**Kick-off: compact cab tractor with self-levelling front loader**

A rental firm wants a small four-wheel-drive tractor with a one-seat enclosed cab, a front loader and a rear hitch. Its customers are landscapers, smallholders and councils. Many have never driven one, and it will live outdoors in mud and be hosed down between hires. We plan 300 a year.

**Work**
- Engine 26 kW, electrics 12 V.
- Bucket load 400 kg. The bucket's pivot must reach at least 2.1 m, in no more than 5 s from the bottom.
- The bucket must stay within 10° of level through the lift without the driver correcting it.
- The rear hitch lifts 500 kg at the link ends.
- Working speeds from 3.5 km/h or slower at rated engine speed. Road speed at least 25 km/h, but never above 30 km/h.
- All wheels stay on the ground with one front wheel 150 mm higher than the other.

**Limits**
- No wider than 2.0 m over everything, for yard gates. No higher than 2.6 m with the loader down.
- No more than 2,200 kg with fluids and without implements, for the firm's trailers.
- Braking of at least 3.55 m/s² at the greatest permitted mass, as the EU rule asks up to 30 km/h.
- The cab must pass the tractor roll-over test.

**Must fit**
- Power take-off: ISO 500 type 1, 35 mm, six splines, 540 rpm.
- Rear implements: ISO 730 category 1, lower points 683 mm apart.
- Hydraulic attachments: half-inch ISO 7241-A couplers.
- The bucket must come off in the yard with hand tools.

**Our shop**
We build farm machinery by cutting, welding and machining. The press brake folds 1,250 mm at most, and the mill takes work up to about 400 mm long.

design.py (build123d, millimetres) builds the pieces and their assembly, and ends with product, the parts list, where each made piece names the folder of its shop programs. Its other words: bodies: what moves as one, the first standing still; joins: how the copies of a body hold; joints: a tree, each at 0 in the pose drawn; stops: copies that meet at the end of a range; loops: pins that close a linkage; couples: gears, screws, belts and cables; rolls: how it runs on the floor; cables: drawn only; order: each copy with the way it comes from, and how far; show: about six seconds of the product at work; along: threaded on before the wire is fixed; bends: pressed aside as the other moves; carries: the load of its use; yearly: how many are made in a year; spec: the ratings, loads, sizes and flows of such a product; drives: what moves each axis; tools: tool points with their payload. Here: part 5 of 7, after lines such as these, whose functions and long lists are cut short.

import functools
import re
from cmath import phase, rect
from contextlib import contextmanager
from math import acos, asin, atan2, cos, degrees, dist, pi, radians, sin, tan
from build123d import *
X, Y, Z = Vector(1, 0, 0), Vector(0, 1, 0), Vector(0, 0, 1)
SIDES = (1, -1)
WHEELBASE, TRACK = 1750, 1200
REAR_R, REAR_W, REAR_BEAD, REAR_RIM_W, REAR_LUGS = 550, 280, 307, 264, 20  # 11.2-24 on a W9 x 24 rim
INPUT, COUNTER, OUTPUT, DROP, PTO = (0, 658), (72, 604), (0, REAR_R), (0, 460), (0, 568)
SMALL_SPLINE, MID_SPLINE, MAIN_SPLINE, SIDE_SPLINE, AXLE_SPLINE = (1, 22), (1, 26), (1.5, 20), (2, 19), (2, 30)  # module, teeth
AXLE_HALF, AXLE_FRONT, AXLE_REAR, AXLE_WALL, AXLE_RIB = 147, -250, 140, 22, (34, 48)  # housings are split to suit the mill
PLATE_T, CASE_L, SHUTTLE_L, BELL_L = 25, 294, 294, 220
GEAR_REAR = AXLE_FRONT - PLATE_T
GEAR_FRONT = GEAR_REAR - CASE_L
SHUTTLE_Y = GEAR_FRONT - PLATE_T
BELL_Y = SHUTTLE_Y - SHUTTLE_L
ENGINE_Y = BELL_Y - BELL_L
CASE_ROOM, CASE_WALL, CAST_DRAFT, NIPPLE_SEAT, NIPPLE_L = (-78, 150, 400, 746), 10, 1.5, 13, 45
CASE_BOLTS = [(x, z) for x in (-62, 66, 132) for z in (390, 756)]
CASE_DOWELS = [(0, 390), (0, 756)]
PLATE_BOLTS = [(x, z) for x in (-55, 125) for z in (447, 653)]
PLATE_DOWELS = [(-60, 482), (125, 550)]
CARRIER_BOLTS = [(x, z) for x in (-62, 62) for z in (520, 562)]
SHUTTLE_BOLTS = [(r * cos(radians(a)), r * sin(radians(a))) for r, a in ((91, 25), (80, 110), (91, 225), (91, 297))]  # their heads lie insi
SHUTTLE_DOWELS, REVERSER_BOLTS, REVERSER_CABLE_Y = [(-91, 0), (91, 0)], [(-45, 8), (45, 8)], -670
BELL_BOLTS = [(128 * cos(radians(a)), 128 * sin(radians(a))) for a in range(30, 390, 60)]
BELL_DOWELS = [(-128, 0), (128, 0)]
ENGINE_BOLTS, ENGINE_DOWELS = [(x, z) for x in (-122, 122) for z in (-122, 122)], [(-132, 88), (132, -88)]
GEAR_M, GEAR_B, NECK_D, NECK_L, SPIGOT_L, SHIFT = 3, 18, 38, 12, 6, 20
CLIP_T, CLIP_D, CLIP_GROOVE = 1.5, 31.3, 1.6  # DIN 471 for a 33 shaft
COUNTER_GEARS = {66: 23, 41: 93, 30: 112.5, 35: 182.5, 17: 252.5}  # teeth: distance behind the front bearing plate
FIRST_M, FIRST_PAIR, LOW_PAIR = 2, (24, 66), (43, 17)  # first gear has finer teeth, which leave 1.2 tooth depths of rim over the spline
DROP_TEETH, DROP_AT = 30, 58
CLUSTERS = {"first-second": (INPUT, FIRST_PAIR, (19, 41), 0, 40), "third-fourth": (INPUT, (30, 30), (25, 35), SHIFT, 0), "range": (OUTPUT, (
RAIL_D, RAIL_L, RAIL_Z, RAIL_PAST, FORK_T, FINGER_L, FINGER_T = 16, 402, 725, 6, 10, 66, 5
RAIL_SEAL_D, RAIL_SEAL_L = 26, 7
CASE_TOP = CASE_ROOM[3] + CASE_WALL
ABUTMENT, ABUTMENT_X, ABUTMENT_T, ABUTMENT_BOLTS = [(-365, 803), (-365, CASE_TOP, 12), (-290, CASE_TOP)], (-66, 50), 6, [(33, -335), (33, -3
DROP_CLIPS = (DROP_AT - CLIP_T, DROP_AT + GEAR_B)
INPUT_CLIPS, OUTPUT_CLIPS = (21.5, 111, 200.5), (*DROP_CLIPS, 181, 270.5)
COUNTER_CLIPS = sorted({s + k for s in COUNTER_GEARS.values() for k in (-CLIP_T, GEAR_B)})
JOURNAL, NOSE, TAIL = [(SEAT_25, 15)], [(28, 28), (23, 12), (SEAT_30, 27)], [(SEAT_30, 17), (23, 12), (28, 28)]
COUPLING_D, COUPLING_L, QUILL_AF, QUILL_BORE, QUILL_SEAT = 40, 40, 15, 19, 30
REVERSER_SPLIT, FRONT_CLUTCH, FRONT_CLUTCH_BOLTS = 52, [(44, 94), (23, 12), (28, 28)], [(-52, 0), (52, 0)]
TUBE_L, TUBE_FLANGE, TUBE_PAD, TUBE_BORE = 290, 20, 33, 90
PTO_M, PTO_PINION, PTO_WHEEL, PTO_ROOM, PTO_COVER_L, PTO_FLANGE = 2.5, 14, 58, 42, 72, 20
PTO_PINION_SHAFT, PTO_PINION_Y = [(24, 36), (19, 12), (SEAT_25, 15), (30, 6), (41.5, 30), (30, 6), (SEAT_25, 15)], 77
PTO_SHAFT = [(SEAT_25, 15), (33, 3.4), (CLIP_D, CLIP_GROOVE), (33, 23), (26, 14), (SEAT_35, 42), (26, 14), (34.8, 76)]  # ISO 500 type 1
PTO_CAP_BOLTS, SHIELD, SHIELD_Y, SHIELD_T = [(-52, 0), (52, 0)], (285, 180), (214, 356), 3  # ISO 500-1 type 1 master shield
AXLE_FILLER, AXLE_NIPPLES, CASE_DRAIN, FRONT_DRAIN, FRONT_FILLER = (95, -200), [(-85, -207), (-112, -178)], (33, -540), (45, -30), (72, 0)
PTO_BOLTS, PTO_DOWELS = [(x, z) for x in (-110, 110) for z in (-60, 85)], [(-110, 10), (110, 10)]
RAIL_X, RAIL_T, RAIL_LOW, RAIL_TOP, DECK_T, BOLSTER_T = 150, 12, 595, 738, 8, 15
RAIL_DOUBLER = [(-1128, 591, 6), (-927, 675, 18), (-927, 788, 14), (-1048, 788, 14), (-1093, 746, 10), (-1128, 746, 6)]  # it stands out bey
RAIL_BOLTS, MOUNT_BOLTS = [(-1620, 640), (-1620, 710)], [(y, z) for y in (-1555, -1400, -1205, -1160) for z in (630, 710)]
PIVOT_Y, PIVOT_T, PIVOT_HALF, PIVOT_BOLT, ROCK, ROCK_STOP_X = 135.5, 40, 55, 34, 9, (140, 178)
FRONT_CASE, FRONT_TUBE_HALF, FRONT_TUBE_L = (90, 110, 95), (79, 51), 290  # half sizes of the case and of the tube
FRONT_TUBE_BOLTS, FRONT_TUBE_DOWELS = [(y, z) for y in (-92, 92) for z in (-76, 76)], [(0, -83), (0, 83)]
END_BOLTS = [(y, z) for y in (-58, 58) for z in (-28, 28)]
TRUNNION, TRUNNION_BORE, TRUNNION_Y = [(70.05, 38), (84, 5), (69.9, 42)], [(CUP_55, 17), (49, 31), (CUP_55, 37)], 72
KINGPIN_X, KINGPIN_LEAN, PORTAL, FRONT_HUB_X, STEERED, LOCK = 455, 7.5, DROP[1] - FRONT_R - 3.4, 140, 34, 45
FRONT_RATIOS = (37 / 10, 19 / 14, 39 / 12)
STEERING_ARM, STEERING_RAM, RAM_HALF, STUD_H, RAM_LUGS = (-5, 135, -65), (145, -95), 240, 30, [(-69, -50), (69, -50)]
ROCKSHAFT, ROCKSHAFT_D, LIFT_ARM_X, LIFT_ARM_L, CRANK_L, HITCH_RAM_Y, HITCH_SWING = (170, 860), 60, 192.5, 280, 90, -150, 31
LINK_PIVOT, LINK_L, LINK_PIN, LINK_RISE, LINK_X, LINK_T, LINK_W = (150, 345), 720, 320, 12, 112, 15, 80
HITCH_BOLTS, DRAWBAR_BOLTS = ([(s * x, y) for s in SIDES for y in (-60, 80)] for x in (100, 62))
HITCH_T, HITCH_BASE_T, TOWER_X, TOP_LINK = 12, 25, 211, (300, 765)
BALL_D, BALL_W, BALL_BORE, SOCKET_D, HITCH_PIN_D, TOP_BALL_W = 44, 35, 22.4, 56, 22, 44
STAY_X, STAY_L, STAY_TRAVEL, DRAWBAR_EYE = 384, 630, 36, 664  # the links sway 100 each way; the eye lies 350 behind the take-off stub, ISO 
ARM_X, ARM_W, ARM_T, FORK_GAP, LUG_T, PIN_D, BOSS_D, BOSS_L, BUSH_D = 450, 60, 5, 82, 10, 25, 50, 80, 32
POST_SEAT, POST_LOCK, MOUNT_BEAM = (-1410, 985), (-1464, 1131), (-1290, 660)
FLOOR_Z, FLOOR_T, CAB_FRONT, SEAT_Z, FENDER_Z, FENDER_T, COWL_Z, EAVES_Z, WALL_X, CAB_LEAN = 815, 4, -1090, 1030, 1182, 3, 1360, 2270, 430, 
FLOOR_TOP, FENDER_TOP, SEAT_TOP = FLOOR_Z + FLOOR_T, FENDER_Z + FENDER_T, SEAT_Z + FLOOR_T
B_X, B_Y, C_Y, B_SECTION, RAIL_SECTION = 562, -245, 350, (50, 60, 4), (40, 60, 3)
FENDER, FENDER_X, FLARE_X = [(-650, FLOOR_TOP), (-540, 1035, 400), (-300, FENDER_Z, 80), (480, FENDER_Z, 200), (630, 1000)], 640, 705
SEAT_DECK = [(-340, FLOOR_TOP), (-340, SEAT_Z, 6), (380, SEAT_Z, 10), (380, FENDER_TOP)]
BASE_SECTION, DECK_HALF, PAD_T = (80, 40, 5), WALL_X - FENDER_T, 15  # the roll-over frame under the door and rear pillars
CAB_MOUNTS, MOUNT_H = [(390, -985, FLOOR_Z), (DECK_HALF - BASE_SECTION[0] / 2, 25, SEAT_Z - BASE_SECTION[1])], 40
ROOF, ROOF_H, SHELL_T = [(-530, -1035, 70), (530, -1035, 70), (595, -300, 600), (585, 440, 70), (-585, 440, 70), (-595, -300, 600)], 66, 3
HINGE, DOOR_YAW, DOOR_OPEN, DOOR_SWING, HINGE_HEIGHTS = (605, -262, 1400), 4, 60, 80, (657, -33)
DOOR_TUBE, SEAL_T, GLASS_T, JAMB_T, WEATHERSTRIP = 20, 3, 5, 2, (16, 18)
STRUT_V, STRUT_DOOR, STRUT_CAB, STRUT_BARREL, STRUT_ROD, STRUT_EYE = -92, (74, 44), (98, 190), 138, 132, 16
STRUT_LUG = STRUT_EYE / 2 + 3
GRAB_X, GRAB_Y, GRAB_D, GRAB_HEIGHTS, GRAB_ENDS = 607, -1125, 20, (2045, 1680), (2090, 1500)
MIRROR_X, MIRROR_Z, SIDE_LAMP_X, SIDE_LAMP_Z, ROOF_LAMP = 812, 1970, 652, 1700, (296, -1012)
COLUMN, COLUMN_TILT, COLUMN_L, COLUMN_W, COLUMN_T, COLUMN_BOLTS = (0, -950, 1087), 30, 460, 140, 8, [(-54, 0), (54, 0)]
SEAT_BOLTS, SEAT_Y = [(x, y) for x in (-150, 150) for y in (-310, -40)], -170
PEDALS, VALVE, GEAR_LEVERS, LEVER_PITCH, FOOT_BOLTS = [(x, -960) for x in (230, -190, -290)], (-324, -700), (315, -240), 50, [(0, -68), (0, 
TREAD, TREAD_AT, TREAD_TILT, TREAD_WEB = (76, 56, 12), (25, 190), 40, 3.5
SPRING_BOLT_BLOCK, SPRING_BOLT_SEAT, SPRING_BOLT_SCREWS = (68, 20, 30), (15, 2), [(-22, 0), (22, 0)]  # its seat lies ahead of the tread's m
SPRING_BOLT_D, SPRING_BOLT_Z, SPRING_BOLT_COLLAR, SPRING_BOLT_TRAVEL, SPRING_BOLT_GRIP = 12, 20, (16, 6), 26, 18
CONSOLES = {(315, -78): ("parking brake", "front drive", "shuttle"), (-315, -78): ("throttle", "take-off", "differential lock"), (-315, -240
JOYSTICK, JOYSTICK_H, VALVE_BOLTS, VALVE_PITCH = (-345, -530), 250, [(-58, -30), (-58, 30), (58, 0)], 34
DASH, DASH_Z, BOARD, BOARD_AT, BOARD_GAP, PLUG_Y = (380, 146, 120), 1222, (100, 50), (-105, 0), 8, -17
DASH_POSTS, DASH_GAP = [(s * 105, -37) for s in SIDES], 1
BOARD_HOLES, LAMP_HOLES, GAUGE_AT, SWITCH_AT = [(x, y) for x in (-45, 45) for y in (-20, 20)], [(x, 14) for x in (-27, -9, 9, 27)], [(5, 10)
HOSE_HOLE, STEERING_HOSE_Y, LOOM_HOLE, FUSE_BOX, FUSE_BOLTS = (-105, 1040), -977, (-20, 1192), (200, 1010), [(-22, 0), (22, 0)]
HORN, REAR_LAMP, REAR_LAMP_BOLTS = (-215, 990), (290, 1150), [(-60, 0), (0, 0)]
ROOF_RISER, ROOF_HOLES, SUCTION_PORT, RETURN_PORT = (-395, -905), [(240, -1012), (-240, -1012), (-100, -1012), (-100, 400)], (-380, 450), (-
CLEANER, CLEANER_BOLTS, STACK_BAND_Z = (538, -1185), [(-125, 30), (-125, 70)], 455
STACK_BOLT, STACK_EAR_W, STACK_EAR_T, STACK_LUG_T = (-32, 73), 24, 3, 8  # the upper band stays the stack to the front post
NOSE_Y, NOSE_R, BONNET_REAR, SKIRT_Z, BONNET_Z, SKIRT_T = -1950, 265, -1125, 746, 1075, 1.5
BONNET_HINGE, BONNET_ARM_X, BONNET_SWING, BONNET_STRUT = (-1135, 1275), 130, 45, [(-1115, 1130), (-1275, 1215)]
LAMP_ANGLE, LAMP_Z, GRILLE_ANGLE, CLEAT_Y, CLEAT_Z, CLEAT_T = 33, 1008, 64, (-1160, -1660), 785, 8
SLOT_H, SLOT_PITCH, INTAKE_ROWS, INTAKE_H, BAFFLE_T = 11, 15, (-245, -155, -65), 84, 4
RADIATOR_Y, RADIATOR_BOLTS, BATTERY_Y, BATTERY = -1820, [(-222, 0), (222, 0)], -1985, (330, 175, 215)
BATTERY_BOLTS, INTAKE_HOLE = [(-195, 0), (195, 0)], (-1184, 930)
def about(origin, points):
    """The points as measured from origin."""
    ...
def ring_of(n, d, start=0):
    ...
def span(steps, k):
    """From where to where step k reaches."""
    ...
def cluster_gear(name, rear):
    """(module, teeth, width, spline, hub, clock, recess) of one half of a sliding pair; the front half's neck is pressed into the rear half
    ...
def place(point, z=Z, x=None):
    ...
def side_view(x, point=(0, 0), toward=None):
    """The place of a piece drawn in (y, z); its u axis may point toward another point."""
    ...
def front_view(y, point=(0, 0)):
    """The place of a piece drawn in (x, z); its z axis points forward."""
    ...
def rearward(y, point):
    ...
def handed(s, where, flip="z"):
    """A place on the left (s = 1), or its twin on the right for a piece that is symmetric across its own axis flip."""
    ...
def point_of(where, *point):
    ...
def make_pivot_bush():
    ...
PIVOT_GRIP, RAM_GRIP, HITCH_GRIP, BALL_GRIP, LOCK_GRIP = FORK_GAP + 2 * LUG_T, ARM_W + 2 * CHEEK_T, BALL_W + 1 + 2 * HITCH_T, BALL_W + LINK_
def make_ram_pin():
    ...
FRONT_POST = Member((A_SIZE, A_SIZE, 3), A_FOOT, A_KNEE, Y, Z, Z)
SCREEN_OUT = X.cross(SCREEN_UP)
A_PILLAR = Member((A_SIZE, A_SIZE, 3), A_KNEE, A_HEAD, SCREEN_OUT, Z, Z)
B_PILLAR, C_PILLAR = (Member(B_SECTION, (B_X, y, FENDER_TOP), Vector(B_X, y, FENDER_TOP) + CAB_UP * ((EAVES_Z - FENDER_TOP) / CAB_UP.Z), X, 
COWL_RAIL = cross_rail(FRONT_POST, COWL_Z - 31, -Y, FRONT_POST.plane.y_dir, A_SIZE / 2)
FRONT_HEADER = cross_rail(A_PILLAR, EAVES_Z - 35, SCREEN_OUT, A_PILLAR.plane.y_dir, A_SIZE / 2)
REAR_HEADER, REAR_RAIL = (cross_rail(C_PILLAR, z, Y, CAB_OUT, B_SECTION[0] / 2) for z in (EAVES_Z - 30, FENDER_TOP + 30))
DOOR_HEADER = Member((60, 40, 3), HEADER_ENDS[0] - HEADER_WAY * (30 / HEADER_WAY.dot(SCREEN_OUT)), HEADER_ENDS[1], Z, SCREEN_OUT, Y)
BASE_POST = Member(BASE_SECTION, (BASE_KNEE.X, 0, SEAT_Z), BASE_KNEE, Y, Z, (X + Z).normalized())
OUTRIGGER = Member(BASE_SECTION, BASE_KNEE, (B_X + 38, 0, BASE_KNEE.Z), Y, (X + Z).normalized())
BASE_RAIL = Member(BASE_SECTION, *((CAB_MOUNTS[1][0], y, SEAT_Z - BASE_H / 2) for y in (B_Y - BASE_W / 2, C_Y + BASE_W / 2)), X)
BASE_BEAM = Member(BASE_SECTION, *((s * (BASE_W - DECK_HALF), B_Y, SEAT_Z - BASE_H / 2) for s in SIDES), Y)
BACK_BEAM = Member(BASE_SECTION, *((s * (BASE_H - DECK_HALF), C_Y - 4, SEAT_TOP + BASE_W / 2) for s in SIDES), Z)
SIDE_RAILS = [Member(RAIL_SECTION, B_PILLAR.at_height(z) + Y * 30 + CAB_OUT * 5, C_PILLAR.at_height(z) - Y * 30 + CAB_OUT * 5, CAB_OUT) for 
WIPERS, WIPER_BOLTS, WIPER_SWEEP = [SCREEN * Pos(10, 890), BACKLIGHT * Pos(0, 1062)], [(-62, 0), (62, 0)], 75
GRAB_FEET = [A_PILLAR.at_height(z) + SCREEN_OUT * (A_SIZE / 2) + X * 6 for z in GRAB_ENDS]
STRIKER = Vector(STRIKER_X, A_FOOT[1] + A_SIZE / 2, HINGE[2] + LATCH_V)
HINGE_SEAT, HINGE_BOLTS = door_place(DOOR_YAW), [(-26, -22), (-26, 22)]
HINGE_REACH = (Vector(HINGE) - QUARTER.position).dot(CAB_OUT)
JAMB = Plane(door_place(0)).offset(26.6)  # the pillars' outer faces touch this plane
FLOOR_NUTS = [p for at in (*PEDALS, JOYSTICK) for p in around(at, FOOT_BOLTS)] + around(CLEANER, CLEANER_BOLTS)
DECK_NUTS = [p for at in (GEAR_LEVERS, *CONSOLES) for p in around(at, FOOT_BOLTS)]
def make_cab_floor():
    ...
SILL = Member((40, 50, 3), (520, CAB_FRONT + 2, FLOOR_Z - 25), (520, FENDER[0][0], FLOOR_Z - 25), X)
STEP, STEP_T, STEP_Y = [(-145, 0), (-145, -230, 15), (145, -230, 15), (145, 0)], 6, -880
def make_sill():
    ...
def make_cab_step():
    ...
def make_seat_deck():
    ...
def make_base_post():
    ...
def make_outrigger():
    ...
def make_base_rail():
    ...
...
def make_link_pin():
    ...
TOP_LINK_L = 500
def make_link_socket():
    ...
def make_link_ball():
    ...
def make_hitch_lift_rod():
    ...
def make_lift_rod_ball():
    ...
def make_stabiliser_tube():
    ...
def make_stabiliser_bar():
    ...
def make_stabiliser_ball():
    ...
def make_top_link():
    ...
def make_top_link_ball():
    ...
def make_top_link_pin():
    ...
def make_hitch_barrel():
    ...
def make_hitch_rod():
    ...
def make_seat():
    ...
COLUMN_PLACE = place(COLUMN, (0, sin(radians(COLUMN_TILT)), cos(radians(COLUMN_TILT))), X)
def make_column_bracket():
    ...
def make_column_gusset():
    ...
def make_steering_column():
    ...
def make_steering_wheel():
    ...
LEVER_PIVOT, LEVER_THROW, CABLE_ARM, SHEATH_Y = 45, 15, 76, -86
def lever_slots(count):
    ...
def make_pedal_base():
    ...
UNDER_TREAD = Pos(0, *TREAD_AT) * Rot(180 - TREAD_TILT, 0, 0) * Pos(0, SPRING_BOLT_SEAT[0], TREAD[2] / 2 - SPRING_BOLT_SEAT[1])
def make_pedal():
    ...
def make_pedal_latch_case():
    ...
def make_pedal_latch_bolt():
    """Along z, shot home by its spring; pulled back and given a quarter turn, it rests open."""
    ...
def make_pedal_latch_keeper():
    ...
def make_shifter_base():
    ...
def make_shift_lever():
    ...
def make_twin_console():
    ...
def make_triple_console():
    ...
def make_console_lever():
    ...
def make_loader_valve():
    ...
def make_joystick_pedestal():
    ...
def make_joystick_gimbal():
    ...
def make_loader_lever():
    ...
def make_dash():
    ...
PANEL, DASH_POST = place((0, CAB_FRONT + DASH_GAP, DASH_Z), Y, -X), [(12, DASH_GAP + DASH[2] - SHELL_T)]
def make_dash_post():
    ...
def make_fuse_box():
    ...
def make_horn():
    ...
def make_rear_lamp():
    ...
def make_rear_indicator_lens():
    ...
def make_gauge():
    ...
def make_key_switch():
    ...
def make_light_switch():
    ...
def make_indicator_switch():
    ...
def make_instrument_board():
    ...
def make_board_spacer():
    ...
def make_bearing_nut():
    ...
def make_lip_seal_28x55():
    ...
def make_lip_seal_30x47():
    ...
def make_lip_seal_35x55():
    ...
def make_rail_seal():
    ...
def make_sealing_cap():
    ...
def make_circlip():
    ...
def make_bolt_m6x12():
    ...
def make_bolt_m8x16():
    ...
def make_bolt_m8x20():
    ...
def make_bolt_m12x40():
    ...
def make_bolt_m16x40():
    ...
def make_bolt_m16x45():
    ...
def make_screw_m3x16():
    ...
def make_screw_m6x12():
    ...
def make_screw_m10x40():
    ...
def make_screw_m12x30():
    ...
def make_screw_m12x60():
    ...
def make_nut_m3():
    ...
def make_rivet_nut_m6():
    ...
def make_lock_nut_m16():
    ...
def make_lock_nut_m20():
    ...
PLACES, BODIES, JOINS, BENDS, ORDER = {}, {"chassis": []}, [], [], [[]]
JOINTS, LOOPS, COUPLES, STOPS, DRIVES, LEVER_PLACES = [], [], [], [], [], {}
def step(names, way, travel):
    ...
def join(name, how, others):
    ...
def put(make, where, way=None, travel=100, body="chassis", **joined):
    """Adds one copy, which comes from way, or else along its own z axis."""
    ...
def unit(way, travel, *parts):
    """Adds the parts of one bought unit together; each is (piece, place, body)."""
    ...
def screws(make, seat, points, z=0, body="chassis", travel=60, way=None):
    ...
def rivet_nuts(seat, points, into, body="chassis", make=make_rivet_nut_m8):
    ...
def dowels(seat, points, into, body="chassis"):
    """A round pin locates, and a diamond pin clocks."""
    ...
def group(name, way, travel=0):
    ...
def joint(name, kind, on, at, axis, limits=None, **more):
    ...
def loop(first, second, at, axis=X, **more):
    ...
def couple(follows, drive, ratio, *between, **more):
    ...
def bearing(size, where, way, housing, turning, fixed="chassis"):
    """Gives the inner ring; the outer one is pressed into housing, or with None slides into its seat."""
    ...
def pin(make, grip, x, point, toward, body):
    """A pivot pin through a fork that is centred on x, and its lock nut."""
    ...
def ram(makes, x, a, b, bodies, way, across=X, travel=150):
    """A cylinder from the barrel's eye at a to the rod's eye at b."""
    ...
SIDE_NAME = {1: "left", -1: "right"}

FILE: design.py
def build_gearbox(housing):
    shafts = {"input shaft": INPUT, "countershaft": COUNTER, "output shaft": OUTPUT, "drop shaft": DROP}
    fixed = {17: make_gear_17, 30: make_gear_30, 35: make_gear_35, 41: make_gear_41, 66: make_gear_66}
    sliding = {"first-second": (make_first_gear, make_second_gear, make_first_fork), "third-fourth": (make_fourth_gear, make_third_gear, make_third_fork), "range": (make_high_range_gear, make_low_range_gear, make_range_fork)}
    starts = {name: COUNTER_GEARS[c[1][1]] + c[3] for name, c in CLUSTERS.items()}
    stacks = {"countershaft": (make_countershaft, JOURNAL, COUNTER_CLIPS, [(s, n) for n, s in COUNTER_GEARS.items()], Z),
              "input shaft": (make_input_shaft, NOSE, INPUT_CLIPS, [(starts[n], n) for n in ("first-second", "third-fourth")], (-4, 0, 3)),
              "output shaft": (make_output_shaft, JOURNAL, OUTPUT_CLIPS, [(starts["range"], "range"), (DROP_AT, DROP_TEETH)], (-4, 0, -3)),
              "drop shaft": (make_drop_shaft, NOSE, DROP_CLIPS, [(DROP_AT, DROP_TEETH)], -Z)}
    dowels(front_view(AXLE_FRONT), PLATE_DOWELS, housing)
    with group("rear plate", -Y, 100):
        rear = put(make_rear_bearing_plate, front_view(AXLE_FRONT, OUTPUT))
        for seal in screws(make_rail_seal, front_view(AXLE_FRONT, OUTPUT), RAILS, way=Y):
            join(seal, "press", rear)
    screws(make_screw_m12x30, front_view(GEAR_REAR + 13), PLATE_BOLTS)
    screws(make_screw_m12x60, front_view(GEAR_REAR + 13), CARRIER_BOLTS, travel=80)
    dowels(front_view(GEAR_REAR), CASE_DOWELS, rear)
    names = {}
    with group("gear set", -Y, 150):
        for body, (make, front, clips, gears, way) in stacks.items():
            on = lambda s: rearward(GEAR_FRONT + s, shafts[body])
            joint(body, "hinge", "chassis", on(CASE_L / 2).position, Y)
            with group(body + " stack", way, 150):
                names[body] = put(make, on(-span(front, -1)[1]), body=body)
                end = -Y if body == "output shaft" else Y  # gears go on over the end that has no collar
                for s, what in sorted([(s, None) for s in clips] + gears, key=lambda item: item[0] * end.Y):
                    if what is None:
                        put(make_circlip, on(s), end, 400, body, snap=names[body])
                    elif what in fixed:
                        put(fixed[what], on(s) * Rot(0, 0, 360 / MAIN_SPLINE[1] * (body == "drop shaft")), end, 400, body)
                    else:
                        with group(what + " pair", end, 400):
                            first = put(sliding[what][0], on(s) * Rot(0, 0, -cluster_gear(what, 0)[5]), body=what + " gears")
                            put(sliding[what][1], on(s + GEAR_B + NECK_L) * Rot(0, 0, -cluster_gear(what, 1)[5]), body=what + " gears", press=first)
                        joint(what + " gears", "slide", body, on(s).position, Y)
                for wide, where in ((front is NOSE, front_view(GEAR_FRONT, shafts[body])), (body == "output shaft", rearward(GEAR_REAR, shafts[body]))):
                    join(bearing("6206" if wide else "6205", where, Plane(where).z_dir, None, body), "press", names[body])
        for name, (centre, _, _, shift, x) in CLUSTERS.items():
            toward = Vector(centre[0] - x, 0, centre[1] - RAIL_Z)
            with group(name + " fork", [toward.normalized() * -35, X * (250 if x >= 0 else -250)] if x else [Z * 250]):
                rail = put(make_shift_rail, rearward(SHUTTLE_Y - RAIL_PAST - 2 * SHIFT + shift, (x, RAIL_Z)), body=name + " rail")
                fork = put(sliding[name][2], place((x, GEAR_FRONT + starts[name] + GEAR_B + NECK_L / 2, RAIL_Z), Y, toward), -Y, 400, name + " rail", weld=rail)
            joint(name + " rail", "slide", "chassis", (x, GEAR_REAR, RAIL_Z), Y)
            loop(name + " rail", name + " gears", (centre[0], GEAR_FRONT + starts[name] + GEAR_B + NECK_L / 2, centre[1]), Y, type="slot", along=toward.normalized())
    case = put(make_gearbox_case, front_view(GEAR_REAR, OUTPUT), travel=420)
    screws(make_screw_m10x40, rearward(AXLE_FRONT, (0, 0)), [(x, -z) for x, z in CASE_BOLTS])
    put(make_oil_plug, place((*CASE_DRAIN, CASE_ROOM[2] - CASE_WALL), -Z))
    for make, port in ((make_suction_nipple, SUCTION_PORT), (make_hose_nipple, RETURN_PORT)):
        put(make, place((CASE_ROOM[0] - NIPPLE_SEAT, *port), -X))
    put(make_cable_abutment, side_view(sum(ABUTMENT_X) / 2, ABUTMENT[1][:2]), Z)
    screws(make_bolt_m8x16, Pos(0, 0, CASE_TOP), ABUTMENT_BOLTS, ABUTMENT_T)
    for name, rail in zip(CLUSTERS, PLACES["Shift rail"]):
        put(make_shift_finger, rail * Pos(0, 0, RAIL_L + FINGER_T / 2), Z, body=name + " rail")
        screws(make_bolt_m8x16, rail, [(0, 0)], RAIL_L + FINGER_T, name + " rail")
    dowels(front_view(GEAR_FRONT), CASE_DOWELS, case)
    put(make_take_off_quill, front_view(QUILL_REAR, INPUT), travel=700, body="engine shaft")
    face, drop = front_view(SHUTTLE_Y, INPUT), front_view(SHUTTLE_Y, DROP)
    with group("shuttle", -Y, 150):
        wall = put(make_front_bearing_plate, front_view(GEAR_FRONT, OUTPUT))
        for seal in screws(make_rail_seal, front_view(SHUTTLE_Y + RAIL_SEAL_L, OUTPUT), RAILS):
            join(seal, "press", wall)
        for centre in (INPUT, DROP):
            put(make_lip_seal_30x47, front_view(SHUTTLE_Y + 7, centre), press=wall)
        _, *reverser = unit(-Y, 100, (make_reverser_case, face), (make_reverser_input, face, "engine shaft"), (make_reverser_shaft, face, "input shaft"))
        unit(-Y, 100, (make_front_drive_clutch_case, drop), (make_front_drive_clutch_shaft, drop * Pos(0, 0, 6), "drop shaft"))
        screws(make_screw_m12x30, rearward(GEAR_FRONT - 13, DROP), FRONT_CLUTCH_BOLTS)
        dowels(face, SHUTTLE_DOWELS, wall)
        shuttle = put(make_shuttle_housing, face, travel=500)
        screws(make_screw_m12x30, rearward(GEAR_FRONT - 13, INPUT), [(x, -z) for x, z in SHUTTLE_BOLTS + REVERSER_BOLTS])
    for point in CASE_BOLTS:
        screws(make_screw_m10x40, front_view(SHUTTLE_Y), [point])
    put(make_drive_shaft, face * Pos(0, 0, 90), travel=400, body="engine shaft")
    dowels(front_view(BELL_Y, INPUT), BELL_DOWELS, shuttle)
    bell = put(make_clutch_housing, front_view(BELL_Y, INPUT), travel=250)
    for point in BELL_BOLTS:
        screws(make_bolt_m12x40, rearward(BELL_Y + 20, INPUT), [point])
    dowels(front_view(ENGINE_Y, INPUT), ENGINE_DOWELS, bell)
    couple("countershaft", "output shaft", -LOW_PAIR[0] / LOW_PAIR[1], "Gear 17-1", "Low range gear-1")
    couple("input shaft", "countershaft", -FIRST_PAIR[1] / FIRST_PAIR[0], "First gear-1", "Gear 66-1")
    couple("engine shaft", "input shaft", 1, *reverser, unit=True)
    couple("drop shaft", "output shaft", -1, "Gear 30-3", "Gear 30-2")


def build_take_off(housing):
    cover_place = place((0, AXLE_REAR, REAR_R), Y, -X)
    with group("take-off shaft", Y, 100):
        front = rearward(AXLE_REAR - 15, PTO)
        stub, seat = put(make_take_off_shaft, front, body="take-off"), front * Pos(0, 0, span(PTO_SHAFT, 3)[0])
        wheel = put(make_take_off_gear, seat * Rot(0, 0, -PTO_GEAR[5]), -Y, body="take-off")
        put(make_circlip, seat * Pos(0, 0, -CLIP_T), -Y, body="take-off", snap=stub)  # a pull on the stub goes through it and the gear to the rear bearing
        for size, where in (("6205", front_view(AXLE_REAR, PTO)), ("6207", rearward(AXLE_REAR + PTO_ROOM, PTO))):
            join(bearing(size, where, [Plane(where).z_dir * 140], None, "take-off"), "press", stub)
        with group("take-off pinion", Z, 60):
            pinion = put(make_take_off_pinion, rearward(PTO_PINION_Y, INPUT), body="engine shaft")
            for where in (front_view(AXLE_REAR, INPUT), rearward(AXLE_REAR + PTO_ROOM, INPUT)):
                join(bearing("6205", where, Plane(where).z_dir, None, "engine shaft"), "press", pinion)
    dowels(cover_place, PTO_DOWELS, housing)
    with group("take-off cover", Y, 250):
        cover = put(make_take_off_cover, cover_place)
        put(make_lip_seal_35x55, rearward(AXLE_REAR + PTO_COVER_L - 8, PTO), press=cover)
    screws(make_bolt_m12x40, cover_place, PTO_BOLTS, PTO_FLANGE)
    put(make_take_off_cap, rearward(AXLE_REAR + PTO_COVER_L, PTO), travel=120)
    screws(make_bolt_m8x16, rearward(AXLE_REAR + PTO_COVER_L, PTO), PTO_CAP_BOLTS, 3)
    joint("take-off", "hinge", "chassis", (0, AXLE_REAR, PTO[1]), Y)
    couple("take-off", "engine shaft", -PTO_PINION / PTO_WHEEL, wheel, pinion)  # clockwise from behind, whichever way the tractor travels


def build_engine():
    at = lambda x=0, z=0: front_view(ENGINE_Y, (x, INPUT[1] + z))
    with group("engine", -Y, 200):
        block_, crank, fan, belt, *_ = unit(Z, 100, (make_engine_block, Pos(0, ENGINE_Y, INPUT[1])), (make_crankshaft, at(), "engine shaft"), (make_engine_fan, at(0, FAN_Z), "fan"),
                                            (make_fan_belt, at() * Pos(0, 0, BELT_Y + 7)), (make_alternator, at(*PULLEYS[1][:2])), (make_starter_motor, at(140, 140)), (make_silencer, at(*SILENCER)), (make_hydraulic_pump, at(-180, 155)),
                                            (make_exhaust_lagging, at(*SILENCER) * place((10, -58, 365), -Y)), *((make_cable_clip, front_view(y, (x, z))) for x, y, z in CABLE_CLIPS))
        put(make_heat_shield, at(*SILENCER) * Pos(0, 0, SILENCER_MIDDLE), X, 200)
        screws(make_bolt_m6x12, at(*SILENCER) * place((0, HEAT_SHIELD[-1][1], 0), Y, -X), SILENCER_BOSSES)
        flywheel = rearward(ENGINE_Y + 43, INPUT)
        bearing("6202", front_view(ENGINE_Y + 43, INPUT), Y, crank, "engine shaft", "engine shaft")
        put(make_clutch, flywheel, body="engine shaft")
        screws(make_bolt_m8x16, flywheel, ring_of(6, 222), 6, "engine shaft")
    for point in ENGINE_BOLTS:
        screws(make_bolt_m16x40, rearward(ENGINE_Y + 20, INPUT), [point])
    joint("engine shaft", "hinge", "chassis", point_of(at(), 0, 0, 300), Y)
    joint("fan", "hinge", "chassis", point_of(at(0, FAN_Z), 0, 0, 560), Y)
    COUPLES.append({"follows": "fan", "drive": "engine shaft", "between": [fan, crank], "belt": belt})
    DRIVES.append({"joint": "left rear wheel", "by": [block_, crank], "rated": 4500, "peak": 6500, "speed": 84, "brake": True})  # in first low, limited by grip


def build_front_axle():
    body, centre = "front axle", (-WHEELBASE, DROP[1])
    case = put(make_front_axle_case, Pos(AXLE_CENTRE), body=body)
    put(make_oil_plug, place(AXLE_CENTRE + Vector(*FRONT_DRAIN, -FRONT_CASE[2]), -Z), body=body)
    screws(make_oil_plug, front_view(-WHEELBASE, DROP), [FRONT_FILLER], FRONT_CASE[1], body)
    nose, tail = front_view(-WHEELBASE - TRUNNION_Y, DROP), rearward(TRUNNION_Y - WHEELBASE, DROP)
    put(make_sealing_cap, nose * Pos(0, 0, 77), body=body, press=put(make_trunnion, nose, body=body, press=case))
    trunnion = put(make_trunnion, tail, body=body, press=case)
    ORDER[-1].pop()
    with group("front pinion", Y, 100):
        step([trunnion], Y, 100)
        rings = [bearing("32006", where, Plane(where).z_dir, trunnion, "drop shaft", body) for where in (tail * Pos(0, 0, 17) * Rot(180, 0, 0), tail * Pos(0, 0, 48))]
        pinion = put(make_front_bevel_pinion, tail, -Y, 150, "drop shaft", press=rings)
        put(make_bearing_nut, tail * Pos(0, 0, 65), body="drop shaft")
        put(make_lip_seal_28x55, tail * Pos(0, 0, 77), body=body, press=trunnion)
    crown = put(make_front_differential, handed(-1, side_view(0, centre), "y"), X, 250, "front differential")
    joint(body, "hinge", "chassis", AXLE_CENTRE, Y, (-ROCK, ROCK), holds_by="load")  # the ground rocks it
    joint("front differential", "hinge", body, AXLE_CENTRE, X)
    couple("front differential", "drop shaft", -1 / FRONT_RATIOS[0], crown, pinion, unit=True)
    ram_place = Pos(AXLE_CENTRE + Vector(0, *STEERING_RAM))
    steering = unit(-Z, 100, (make_steering_barrel, ram_place, body), (make_steering_rod, Pos(STROKE, 0, 0) * ram_place, "steering"))
    screws(make_screw_m12x30, rearward(FRONT_CASE[1] - WHEELBASE, DROP), [(x, -z) for x, z in RAM_LUGS], 12, body)
    joint("steering", "slide", body, ram_place.position, X, (FULL_STROKE - STROKE, -FULL_STROKE - STROKE))
    DRIVES.append({"joint": "steering", "by": steering, "rated": 11900, "peak": 11900, "speed": 120, "brake": True})
    for s in SIDES:
        out, knuckle, kingpin, wheel = X * s, *(f"{SIDE_NAME[s]} {name}" for name in ("swivel", "kingpin", "front wheel"))
        at = lambda x: handed(s, side_view(x, centre), "y")
        dowels(at(FRONT_CASE[0]), FRONT_TUBE_DOWELS, case, body)
        with group(SIDE_NAME[s] + " front tube", out, 100):
            casing = put(make_front_axle_tube, at(FRONT_CASE[0]), body=body)
            join(bearing("32009", at(FRONT_CASE[0] + 20) * Rot(180, 0, 0), -out, casing, "front differential", body), "press", crown)
        screws(make_bolt_m12x40, at(FRONT_CASE[0]), FRONT_TUBE_BOLTS, TUBE_FLANGE, body)
        put(make_half_shaft, at(30), out, 400, "front differential")
        straight, steered = swivel(s, 0), swivel(s, STEER_ANGLE[s])
        _, bevel, spindle, _, hub = unit(out, 100, (make_kingpin_case, straight, body), (make_upper_bevel, at(KINGPIN_X), "front differential"), (make_kingpin_shaft, straight * KINGPIN.location, kingpin),
                                         (make_left_swivel_case if s > 0 else make_right_swivel_case, steered, knuckle), (make_front_hub, steered * HUB_AXIS.location, wheel))
        screws(make_screw_m12x30, at(KINGPIN_X + END_FACE), END_BOLTS, 12, body, 32)
        up = -Plane(straight * KINGPIN.location).z_dir
        joint(knuckle, "hinge", body, straight.position, up)
        joint(kingpin, "hinge", body, straight.position, up)
        joint(wheel, "hinge", knuckle, point_of(steered, 100, 0, -PORTAL), Plane(steered).x_dir * s)
        couple(kingpin, "front differential", s / FRONT_RATIOS[1], spindle, bevel, unit=True)
        couple(wheel, kingpin, s / FRONT_RATIOS[2], hub, spindle, unit=True)
        inner, outer, tie = ram_ball(s, STROKE), arm_ball(s, STEER_ANGLE[s]), SIDE_NAME[s] + " tie rod"
        studs, along = [(place(inner, up), "steering"), (place(outer, up), knuckle)], (outer - inner).normalized()
        unit(up, 60, (make_tie_rod, place(inner, up - along * along.dot(up), along), tie), *((make_ball_stud, *stud) for stud in studs))
        for where, on in studs:
            put(make_lock_nut_m16, where * Pos(0, 0, -STUD_H - 10) * Rot(180, 0, 0), None, 40, on)
        joint(tie, "ball", "steering", inner, along)
        loop(tie, knuckle, outer, Z, type="ball")


def build_front_end():
    with group("propeller shaft", -Y, 100):
        first = put(make_spline_coupling, front_view(PROPELLER_REAR, DROP), body="drop shaft")
        middle = put(make_propeller_tube, front_view(PROPELLER_REAR - COUPLING_L, DROP), body="drop shaft", weld=first)
        put(make_spline_coupling, front_view(PROPELLER_FRONT + COUPLING_L, DROP), body="drop shaft", weld=middle)
    with group("front end", [-Y * 45, -Z * 500]):
        with group("front support", Z, 100):
            bolster = put(make_bolster, Pos(0, -WHEELBASE, RAIL_LOW - BOLSTER_T / 2))
            rails = [put(make_support_rail, side_view(s * (RAIL_X + RAIL_T / 2), MOUNT_BEAM), Z, weld=bolster) for s in SIDES]
            put(make_nose_deck, Pos(0, NOSE_Y, RAIL_TOP + DECK_T / 2), weld=rails)
            for s, rail in zip(SIDES, rails):
                stop = put(make_rocking_stop, handed(s, front_view(-WHEELBASE, DROP)), -Z, weld=bolster)
                STOPS.append({"joint": "front axle", "at": -s * ROCK, "between": [f"Front axle tube-{SIDES.index(s) + 1}", stop]})
                doubler = put(make_rail_doubler, side_view(s * (RAIL_X + 1.5 * RAIL_T), RAIL_DOUBLER[0][:2]), X * s, weld=rail)
                put(make_front_cab_bearer, place((s * FRONT_BEARER_X, CAB_MOUNTS[0][1] - 45, FLOOR_Z - MOUNT_H), -X, Y), X * s, weld=doubler)
                for y in CLEAT_Y:
                    put(make_skirt_cleat, handed(s, front_view(y, CLEAT[0])), Z, weld=rail)
        with group("front axle unit", -Z, 200):
            build_front_axle()
            for k in SIDES:
                with group(f"pivot bracket {k}", Y * k, 110):
                    where = front_view(k * PIVOT_Y - WHEELBASE, DROP)
                    put(make_trunnion_bush, where * Pos(0, 0, -PIVOT_T / 2), press=put(make_pivot_bracket, where))
        screws(make_bolt_m16x40, Pos(0, -WHEELBASE, RAIL_LOW), [(s * PIVOT_BOLT, k * PIVOT_Y) for s in SIDES for k in SIDES])
    for s in SIDES:
        screws(make_bolt_m16x40, handed(s, side_view(RAIL_X + RAIL_T), "y"), [(y, s * z) for y, z in RAIL_BOLTS])
    with group("radiator with its baffle", -Y, 500):
        put(make_radiator_baffle, front_view(RADIATOR_Y + 30 + BAFFLE_T / 2), Y, glue=put(make_radiator, Pos(0, RADIATOR_Y, SKIRT_Z)))
    screws(make_bolt_m8x16, Pos(0, RADIATOR_Y, SKIRT_Z), RADIATOR_BOLTS, 6)
    put(make_battery, Pos(0, BATTERY_Y, SKIRT_Z), -Y, 400)
    put(make_terminal_fuse, Pos(50, BATTERY_Y + 55, SKIRT_Z + BATTERY[2] + 2), clamp="Battery-1")
    put(make_battery_strap, front_view(BATTERY_Y, (0, SKIRT_Z)), Z, 300)
    screws(make_bolt_m8x16, Pos(0, BATTERY_Y, SKIRT_Z), BATTERY_BOLTS, 2)

def build_hitch():
    with group("hitch tower with its cylinder", Y, 600):
        with group("hitch tower", Z, 100):
            base = put(make_tower_base, Pos(0, 0, TOWER_FOOT - HITCH_BASE_T / 2))
            cheeks = [put(make_tower_cheek, side_view(s * TOWER_X, ROCKSHAFT), Z, weld=base) for s in SIDES]
            for s in SIDES:
                put(make_ram_lug, side_view(s * (RAM_GRIP - HITCH_T) / 2, RAM_FOOT), Z, weld=base)
                put(make_top_link_lug, side_view(s * (TOP_BALL_W / 2 + HITCH_T / 2), TOP_LINK), Z, weld=base)
            put(make_take_off_shield, front_view(sum(SHIELD_Y) / 2, (0, TOWER_FOOT - HITCH_BASE_T)), -Z, weld=base)
            put(make_rear_cab_bearer, place((0, CAB_MOUNTS[1][1] - 45, CAB_MOUNTS[1][2] - MOUNT_H), -X, Y), Z, weld=cheeks)
        cylinder = ram((make_hitch_barrel, make_hitch_rod), 0, RAM_FOOT, CRANK_PIN, ("hitch barrel", "hitch rod"), [Z * 60, -Y * 450])
    screws(make_bolt_m16x45, Pos(0, 0, TOWER_FOOT), HITCH_BOLTS)
    with group("drawbar frame", -Z, 100):
        drawbar = put(make_drawbar, Pos(0, 0, DRAWBAR_TOP - HITCH_BASE_T / 2))
        put(make_drawbar_rib, side_view(0, (0, DRAWBAR_TOP - HITCH_BASE_T)), -Z, weld=drawbar)
        for x in (s * fork + k * (HITCH_GRIP - HITCH_T) / 2 for fork in (LINK_X, STAY_X) for s in SIDES for k in SIDES):
            put(make_link_lug, side_view(x, LINK_PIVOT), -Z, weld=drawbar)
    screws(make_bolt_m16x45, place((0, 0, DRAWBAR_TOP - HITCH_BASE_T), -Z, -X), DRAWBAR_BOLTS)
    with group("rockshaft", (0, 1, 1), 150):
        sleeve = put(make_rockshaft, side_view(-ROCKSHAFT_L / 2, ROCKSHAFT), body="hitch")
        for s in SIDES:
            put(make_ram_crank, side_view(s * (RAM_GRIP - HITCH_T) / 2, ROCKSHAFT, CRANK_PIN), X * s, 250, "hitch", weld=sleeve)
            put(make_lift_arm, side_view(s * LIFT_ARM_X, ROCKSHAFT), X * s, 100, "hitch", weld=sleeve)
        for s in SIDES:
            put(make_pivot_bush, handed(s, side_view(ROCKSHAFT_L / 2 - BOSS_L, ROCKSHAFT), "y"), body="hitch", press=sleeve)
    put(make_rockshaft_pin, side_view(-span(ROCKSHAFT_PIN, -1)[1] / 2, ROCKSHAFT), travel=480)
    pin(make_ram_pin, RAM_GRIP, 0, RAM_FOOT, 1, "chassis")
    pin(make_ram_pin, RAM_GRIP, 0, CRANK_PIN, 1, "hitch")
    joint("hitch", "hinge", "chassis", (0, *ROCKSHAFT), X, (-HITCH_SWING, HITCH_SWING))
    joint("hitch barrel", "hinge", "chassis", (0, *RAM_FOOT), X)
    joint("hitch rod", "slide", "hitch barrel", (0, *CRANK_PIN), Y)
    loop("hitch rod", "hitch", (0, *CRANK_PIN))
    DRIVES.append({"joint": "hitch", "by": cylinder, "rated": 3800, "peak": 4400, "speed": 25, "brake": True})
    for s in SIDES:
        link, rod, stay, stay_bar = (f"{SIDE_NAME[s]} {name}" for name in ("lower link", "hitch lift rod", "stabiliser", "stabiliser bar"))
        put(make_lock_nut_m20, handed(s, side_view(TOWER_X + HITCH_T / 2, ROCKSHAFT), "y"))
        x, along = s * (LIFT_ARM_X + BALL_GRIP / 2), Vector(0, cos(radians(LINK_RISE)), sin(radians(LINK_RISE)))
        on_link = lambda out, u: side_view(s * out, LINK_PIVOT, ROD_PIN) * Pos(u, 0)
        with group(link + " with its balls", along, 100):
            bar = put(make_lower_link, handed(s, place((LINK_X, *LINK_PIVOT), along.cross(X), along)), body=link)
            for end in (on_link(LINK_X, 0), on_link(STAY_X - BALL_GRIP / 2, LINK_L)):
                join(unit(X * s, 60, (make_link_socket, end, link), (make_link_ball, end, link))[0], "weld", bar)
        BODIES["chassis"].append(BODIES[link].pop(2))  # the front ball stays with its pin
        pin(make_hitch_pin, HITCH_GRIP, s * LINK_X, LINK_PIVOT, -s, "chassis")
        top = side_view(x, ARM_PIN, ROD_PIN)
        unit([Z * 120, Y * 300], 0, (make_hitch_lift_rod, top, rod), (make_lift_rod_ball, top, "hitch"))
        pin(make_link_pin, BALL_GRIP, x - s * LINK_T / 2, ARM_PIN, -s, "hitch")
        pin(make_link_pin, BALL_GRIP, x, ROD_PIN, s, link)
        foot, head = on_link(STAY_X, 0), on_link(STAY_X, STAY_L)
        telescope = unit([-Z * 80], 0, (make_stabiliser_tube, foot, stay), (make_stabiliser_bar, head, stay_bar), (make_stabiliser_ball, foot), (make_stabiliser_ball, head, link))
        pin(make_hitch_pin, HITCH_GRIP, s * STAY_X, LINK_PIVOT, -s, "chassis")
        pin(make_link_pin, BALL_GRIP, s * (STAY_X - LINK_T / 2), tuple(head.position)[1:], s, link)
        joint(link, "ball", "chassis", (s * LINK_X, *LINK_PIVOT), along)
        joint(rod, "hinge", link, (x, *ROD_PIN), X)
        loop(rod, "hitch", top.position, type="ball")
        joint(stay, "ball", "chassis", foot.position, along)
        joint(stay_bar, "slide", stay, point_of(foot, 400, 0, 0), along, (-STAY_TRAVEL, STAY_TRAVEL), holds_by=telescope[:2])
        loop(stay_bar, link, head.position, type="ball")
    # With no implement on it, the top link lies on the edge of the tower's base; it can be raised as far as the cab
    grazing = lambda point, gap: degrees(phase(complex(*about(TOP_LINK, [point])[0])) + asin(gap / dist(TOP_LINK, point)))
    lowest, highest = grazing((340, TOWER_FOOT), 11), grazing((SEAT_DECK[2][0] - 10, SEAT_Z + 10), -26)
    lying = side_view(0, TOP_LINK) * Rot(0, 0, lowest)
    upper = unit(Y + Z, 100, (make_top_link, lying, "top link"), (make_top_link_ball, lying), (make_top_link_ball, lying * Pos(TOP_LINK_L, 0), "top link"))[0]
    joint("top link", "hinge", "chassis", lying.position, X, (0, highest - lowest), holds_by="hand")
    STOPS.extend([{"joint": "top link", "at": 0, "between": [upper, base]}, {"joint": "top link", "at": highest - lowest, "between": [upper, "Seat deck-1"]}])
    put(make_top_link_pin, side_view(TOP_BALL_W / 2 + HITCH_T, TOP_LINK))
    put(make_lock_nut_m16, handed(-1, side_view(TOP_BALL_W / 2 + HITCH_T, TOP_LINK), "y"), travel=40)


def glaze(seal, pane, where, frame, body="chassis", outward=1):
    """Bonds a seal to a frame, and the pane to the seal."""
    way = Plane(where).z_dir * outward
    gasket = put(seal, where * Pos(0, 0, outward * SEAL_T / 2), way, 20, body, glue=frame)
    return put(pane, where * Pos(0, 0, outward * (SEAL_T + GLASS_T / 2)), way, 20, body, glue=gasket)


def hinge_face(s, height):
    return handed(s, HINGE_SEAT * Pos(0, height, HINGE_REACH) * Rot(180, 0, 0), "y")


def build_cab_frame():
    floor = put(make_cab_floor, Pos(0, 0, FLOOR_Z + FLOOR_T / 2))
    rivet_nuts(Pos(0, 0, FLOOR_TOP), FLOOR_NUTS, floor)
    deck = put(make_seat_deck, side_view(0), Z, weld=floor)
    rivet_nuts(Pos(0, 0, SEAT_TOP), DECK_NUTS, deck)
    base = put(make_base_beam, BASE_BEAM.plane.location, -Z, weld=deck)
    beam = put(make_back_beam, BACK_BEAM.plane.location, Z, 200, weld=deck)
    bracket = put(make_column_bracket, side_view(0, COLUMN[1:]), Z, weld=floor)
    gussets = [put(make_column_gusset, side_view(s * (COLUMN_W + FLOOR_T) / 2, COLUMN[1:]), Z, weld=[floor, bracket]) for s in SIDES]
    posts, screen, door, rear, sides, headers = [], [], [], [], {}, []
    for s in SIDES:
        sill = put(make_sill, handed(s, SILL.plane.location, "y"), -Z, weld=floor)
        put(make_cab_step, side_view(s * SILL.a.X, (STEP_Y, FLOOR_Z - SILL.section[1])), -Z, weld=sill)
        wall = put(make_wheel_arch_wall, side_view(s * (WALL_X - FENDER_T / 2)), X * s, weld=[floor, deck])
        bearer_rail, outriggers = put(make_base_rail, handed(s, BASE_RAIL.plane.location, "x"), -Z, weld=[deck, base]), []
        put(make_mount_sleeve, handed(s, Pos(*CAB_MOUNTS[1]), "x"), -Z, weld=bearer_rail)
        for y in (B_Y, C_Y):
            stub = put(make_base_post, handed(s, Pos(0, y) * BASE_POST.plane.location, "x"), Z, weld=[bearer_rail, deck, *[beam] * (y == C_Y)])
            outriggers.append(put(make_outrigger, handed(s, Pos(0, y) * OUTRIGGER.plane.location, "x"), Z, weld=[stub, wall]))
        fender = put(make_fender, side_view(s * (FENDER_X + WALL_X - FENDER_T) / 2), Z, weld=[wall, floor, *outriggers])
        put(make_fender_flare, side_view(s * (FENDER_X + FLARE_X) / 2), X * s, weld=fender)
        posts.append(put(make_front_post, handed(s, FRONT_POST.plane.location, "x"), Z, weld=floor))
        put(make_post_foot, handed(s, Pos(*CAB_MOUNTS[0][:2], FLOOR_TOP + PAD_T / 2)), (-s, 1, 1), weld=[floor, posts[-1]])
        put(make_door_striker, handed(s, place(STRIKER, Y), "y"), weld=posts[-1])
        screen.append(put(make_left_screen_pillar if s > 0 else make_right_screen_pillar, handed(s, A_PILLAR.plane.location, "y"), Z, weld=posts[-1]))
        door.append(put(make_left_door_pillar if s > 0 else make_right_door_pillar, handed(s, B_PILLAR.plane.location, "y"), Z, weld=fender))
        for v in HINGE_HEIGHTS:
            rivet_nuts(hinge_face(s, v), HINGE_BOLTS, door[-1])
        put(make_pillar_strut_lug, handed(s, HINGE_SEAT * Pos(0, STRUT_V - STRUT_LUG) * Plane.XZ.location), -Y, weld=door[-1])
        rear.append(put(make_rear_pillar, handed(s, C_PILLAR.plane.location, "y"), Z, weld=fender))
        headers.append(put(make_left_door_header if s > 0 else make_right_door_header, handed(s, DOOR_HEADER.plane.location, "y"), X * s, weld=[screen[-1], door[-1]]))
        put(make_door_jamb, handed(s, JAMB.location * Pos(0, 0, -JAMB_T / 2)), X * s - Y * 0.1 + Z * 0.1, 200, weld=[floor, posts[-1], screen[-1], headers[-1], door[-1], fender])
        sides[s] = [rear[-1], *(put(make_side_rail, handed(s, rail.plane.location, "y"), X * s, weld=[door[-1], rear[-1]]) for rail in SIDE_RAILS)]
    cowl = put(make_cowl_rail, COWL_RAIL.plane.location, -Y, weld=posts)
    header = put(make_front_header, FRONT_HEADER.plane.location, SCREEN_OUT, weld=screen)
    back = [put(make, rail.plane.location, Y, weld=rear) for make, rail in ((make_rear_header, REAR_HEADER), (make_rear_rail, REAR_RAIL))]
    for seat, rail in zip(WIPERS, (header, back[0])):
        rivet_nuts(seat, WIPER_BOLTS, rail, make=make_rivet_nut_m6)
    with group("bulkhead with its posts", -Y, 200):
        bulkhead = put(make_bulkhead, front_view(CAB_FRONT - 1), weld=[cowl, floor, *posts, *gussets])
        for point in DASH_POSTS:
            put(make_dash_post, PANEL * Pos(*point, -DASH_GAP), weld=bulkhead)
    for s in SIDES:
        put(make_bonnet_hinge_lug, side_view(s * (BONNET_ARM_X + 7), BONNET_HINGE), -Y, weld=bulkhead)
    put(make_bonnet_strut_lug, side_view(BONNET_ARM_X, BONNET_STRUT[0]), -Y, weld=bulkhead)
    put(make_stack_lug, Pos(*CLEANER, FLOOR_TOP + STACK_BAND_Z) * Pos(*STACK_BOLT, STACK_EAR_T + STACK_LUG_T / 2), -Y, weld=posts[0])
    top = put(make_roof_deck, Pos(0, 0, EAVES_Z + 1), weld=[*screen, *door, *rear, *headers, back[0]])
    put(make_rear_window_bar, front_view(C_Y - 45, (0, EAVES_Z)), [-Z * 100, -Y * 250, X * 1400], weld=top)
    for s, pillar in zip(SIDES, screen):
        rail = put(make_left_grab_rail if s > 0 else make_right_grab_rail, handed(s, Pos(GRAB_FEET[0]), "x"), SCREEN_OUT, weld=pillar)
        put(make_mirror_arm, handed(s, side_view(GRAB_X + GRAB_D / 2, (GRAB_Y, MIRROR_Z)), "y"), weld=rail)
        put(make_lamp_tab, handed(s, Pos(GRAB_X, GRAB_Y, SIDE_LAMP_Z - 2)), X * s, weld=rail)
    return [*screen, header], [*rear, *back], sides, bulkhead, top


def control(base, lever, where, throws, **more):
    """A pedal comes in by the doorway, a lever by the roof; throws: the range of each lever."""
    at, out, slots = where.position, X * (1 if where.position.X > 0 else -1), lever_slots(len(throws))
    way = [Z * 30, out * 50, Y * 60, out * 900] if base is make_pedal_base else [Z * 400, X * -at.X, Z * 1400]
    fixed, *moving = unit(way, 0, (base, where), *((lever, where * Pos(x, 0), name) for name, x in zip(throws, slots)))
    screws(make_bolt_m8x20, where, FOOT_BOLTS, 6, way=way)
    for (name, limits), x, handle in zip(throws.items(), slots, moving):
        LEVER_PLACES[name] = where * Pos(x, 0, LEVER_PIVOT)
        joint(name, "hinge", "chassis", LEVER_PLACES[name].position, Plane(where).x_dir, limits, holds_by=[fixed, handle], **more)


def build_pedal_latch():
    """Drawn latched, as on the road: a foot on either tread works both brakes."""
    left, right = (Pos(*at, FLOOR_TOP) * UNDER_TREAD for at in PEDALS[1:])
    down, shot = Plane(left).z_dir, right * place((0, 0, SPRING_BOLT_Z), X)
    with group("pedal latch with its keeper", [down * 10, Plane(left).y_dir * 40, Z * 70, Y * 150, -X * 900]):
        put(make_pedal_latch_keeper, left, body="left brake pedal")
        bolt = unit(-X, 40, (make_pedal_latch_case, right, "right brake pedal"), (make_pedal_latch_bolt, shot, "pedal latch"))
    for seat, body in ((left, "left brake pedal"), (right, "right brake pedal")):
        screws(make_screw_m6x12, seat * Rot(180, 0, 0), SPRING_BOLT_SCREWS, TREAD_WEB, body, way=[down * -120, -X * 900])
    joint("pedal latch", "slide", "right brake pedal", shot.position, -X, (0, SPRING_BOLT_TRAVEL), holds_by=bolt)


def build_controls():
    for s, make, at in ((1, make_fuse_box, FUSE_BOX), (-1, make_horn, HORN)):
        put(make, front_view(CAB_FRONT - 2, at))
        screws(make_bolt_m6x12, rearward(CAB_FRONT, at), FUSE_BOLTS, way=[Y * 200, X * s * 900])
        lamp = handed(s, rearward(SEAT_DECK[-1][0], REAR_LAMP), "y")
        unit(Y, 100, (make_rear_lamp, lamp), (make_rear_indicator_lens, lamp))
        screws(make_bolt_m6x12, lamp * Rot(180, 0, 0), REAR_LAMP_BOLTS, FLOOR_T, way=[-Y * 200, Z * 1400])
    with group("instrument panel", Y, 150):
        dash, face = put(make_dash, PANEL), PANEL * Pos(*BOARD_AT, DASH[2])
        for make, point in ((make_gauge, GAUGE_AT[0]), (make_gauge, GAUGE_AT[1]), (make_key_switch, SWITCH_AT[0]), (make_light_switch, SWITCH_AT[1]), (make_indicator_switch, SWITCH_AT[2])):
            put(make, PANEL * Pos(*point, DASH[2]), clamp=dash)
        screws(make_screw_m3x16, face, BOARD_HOLES)
        board = face * Pos(0, 0, -SHELL_T - BOARD_GAP - 1.6)
        unit(-Y, 150, *((make_board_spacer, board * Pos(*p, 1.6)) for p in BOARD_HOLES))
        put(make_instrument_board, board, -Y, 150)
        screws(make_nut_m3, board * Rot(180, 0, 0), BOARD_HOLES)
    screws(make_bolt_m6x12, PANEL, DASH_POSTS, DASH[2])
    column = unit(Plane(COLUMN_PLACE).z_dir, 160, (make_steering_column, COLUMN_PLACE), (make_steering_wheel, COLUMN_PLACE, "steering wheel"))
    screws(make_bolt_m8x16, COLUMN_PLACE, COLUMN_BOLTS, 8)
    joint("steering wheel", "hinge", "chassis", point_of(COLUMN_PLACE, 0, 0, 300), Plane(COLUMN_PLACE).z_dir, holds_by=column)
    for name, at in zip(("clutch", "left brake", "right brake"), PEDALS):
        control(make_pedal_base, make_pedal, Pos(*at, FLOOR_TOP), {name + " pedal": (0, 25)}, **({"after": {"pedal latch": SPRING_BOLT_TRAVEL}} if "brake" in name else {}))
    build_pedal_latch()
    throws = {name + " lever": (-LEVER_THROW * c[3] / SHIFT, LEVER_THROW * (2 - c[3] / SHIFT)) for name, c in CLUSTERS.items()}
    control(make_shifter_base, make_shift_lever, Pos(*GEAR_LEVERS, SEAT_TOP), throws)
    for at, names in CONSOLES.items():
        base, turn, throw = (make_triple_console, 180, (0, 2 * LEVER_THROW)) if len(names) == 3 else (make_twin_console, 0, (-LEVER_THROW, LEVER_THROW))
        control(base, make_console_lever, Pos(*at, SEAT_TOP) * Rot(0, 0, turn), {name + " lever": throw for name in names})
    foot, pivot = Pos(*JOYSTICK, FLOOR_TOP), Vector(*JOYSTICK, FLOOR_TOP + JOYSTICK_H + LEVER_PIVOT)
    pedestal, gimbal, handle = unit([Z * 30, -Y * 280, -X * 900], 0, (make_joystick_pedestal, foot), (make_joystick_gimbal, Pos(pivot), "loader lever sideways"), (make_loader_lever, foot * Pos(0, 0, JOYSTICK_H), "loader lever"))
    screws(make_bolt_m8x20, foot, FOOT_BOLTS, 6)
    joint("loader lever sideways", "hinge", "chassis", pivot, Y, (-LEVER_THROW, LEVER_THROW), holds_by=[pedestal, gimbal])
    joint("loader lever", "hinge", "loader lever sideways", pivot, X, (-20, 20), holds_by=[gimbal, handle])
    put(make_loader_valve, Pos(*VALVE, FLOOR_Z), -Z)
    screws(make_bolt_m8x20, Pos(*VALVE, FLOOR_TOP), VALVE_BOLTS)
    COUPLES.extend({"follows": name + " rail", "drive": name + " lever", "ratio": SHIFT / LEVER_THROW, "cable": True} for name in CLUSTERS)
    put(make_seat, Pos(0, SEAT_Y, SEAT_TOP))
    screws(make_bolt_m8x20, place((0, 0, SEAT_Z), -Z, -X), SEAT_BOLTS)
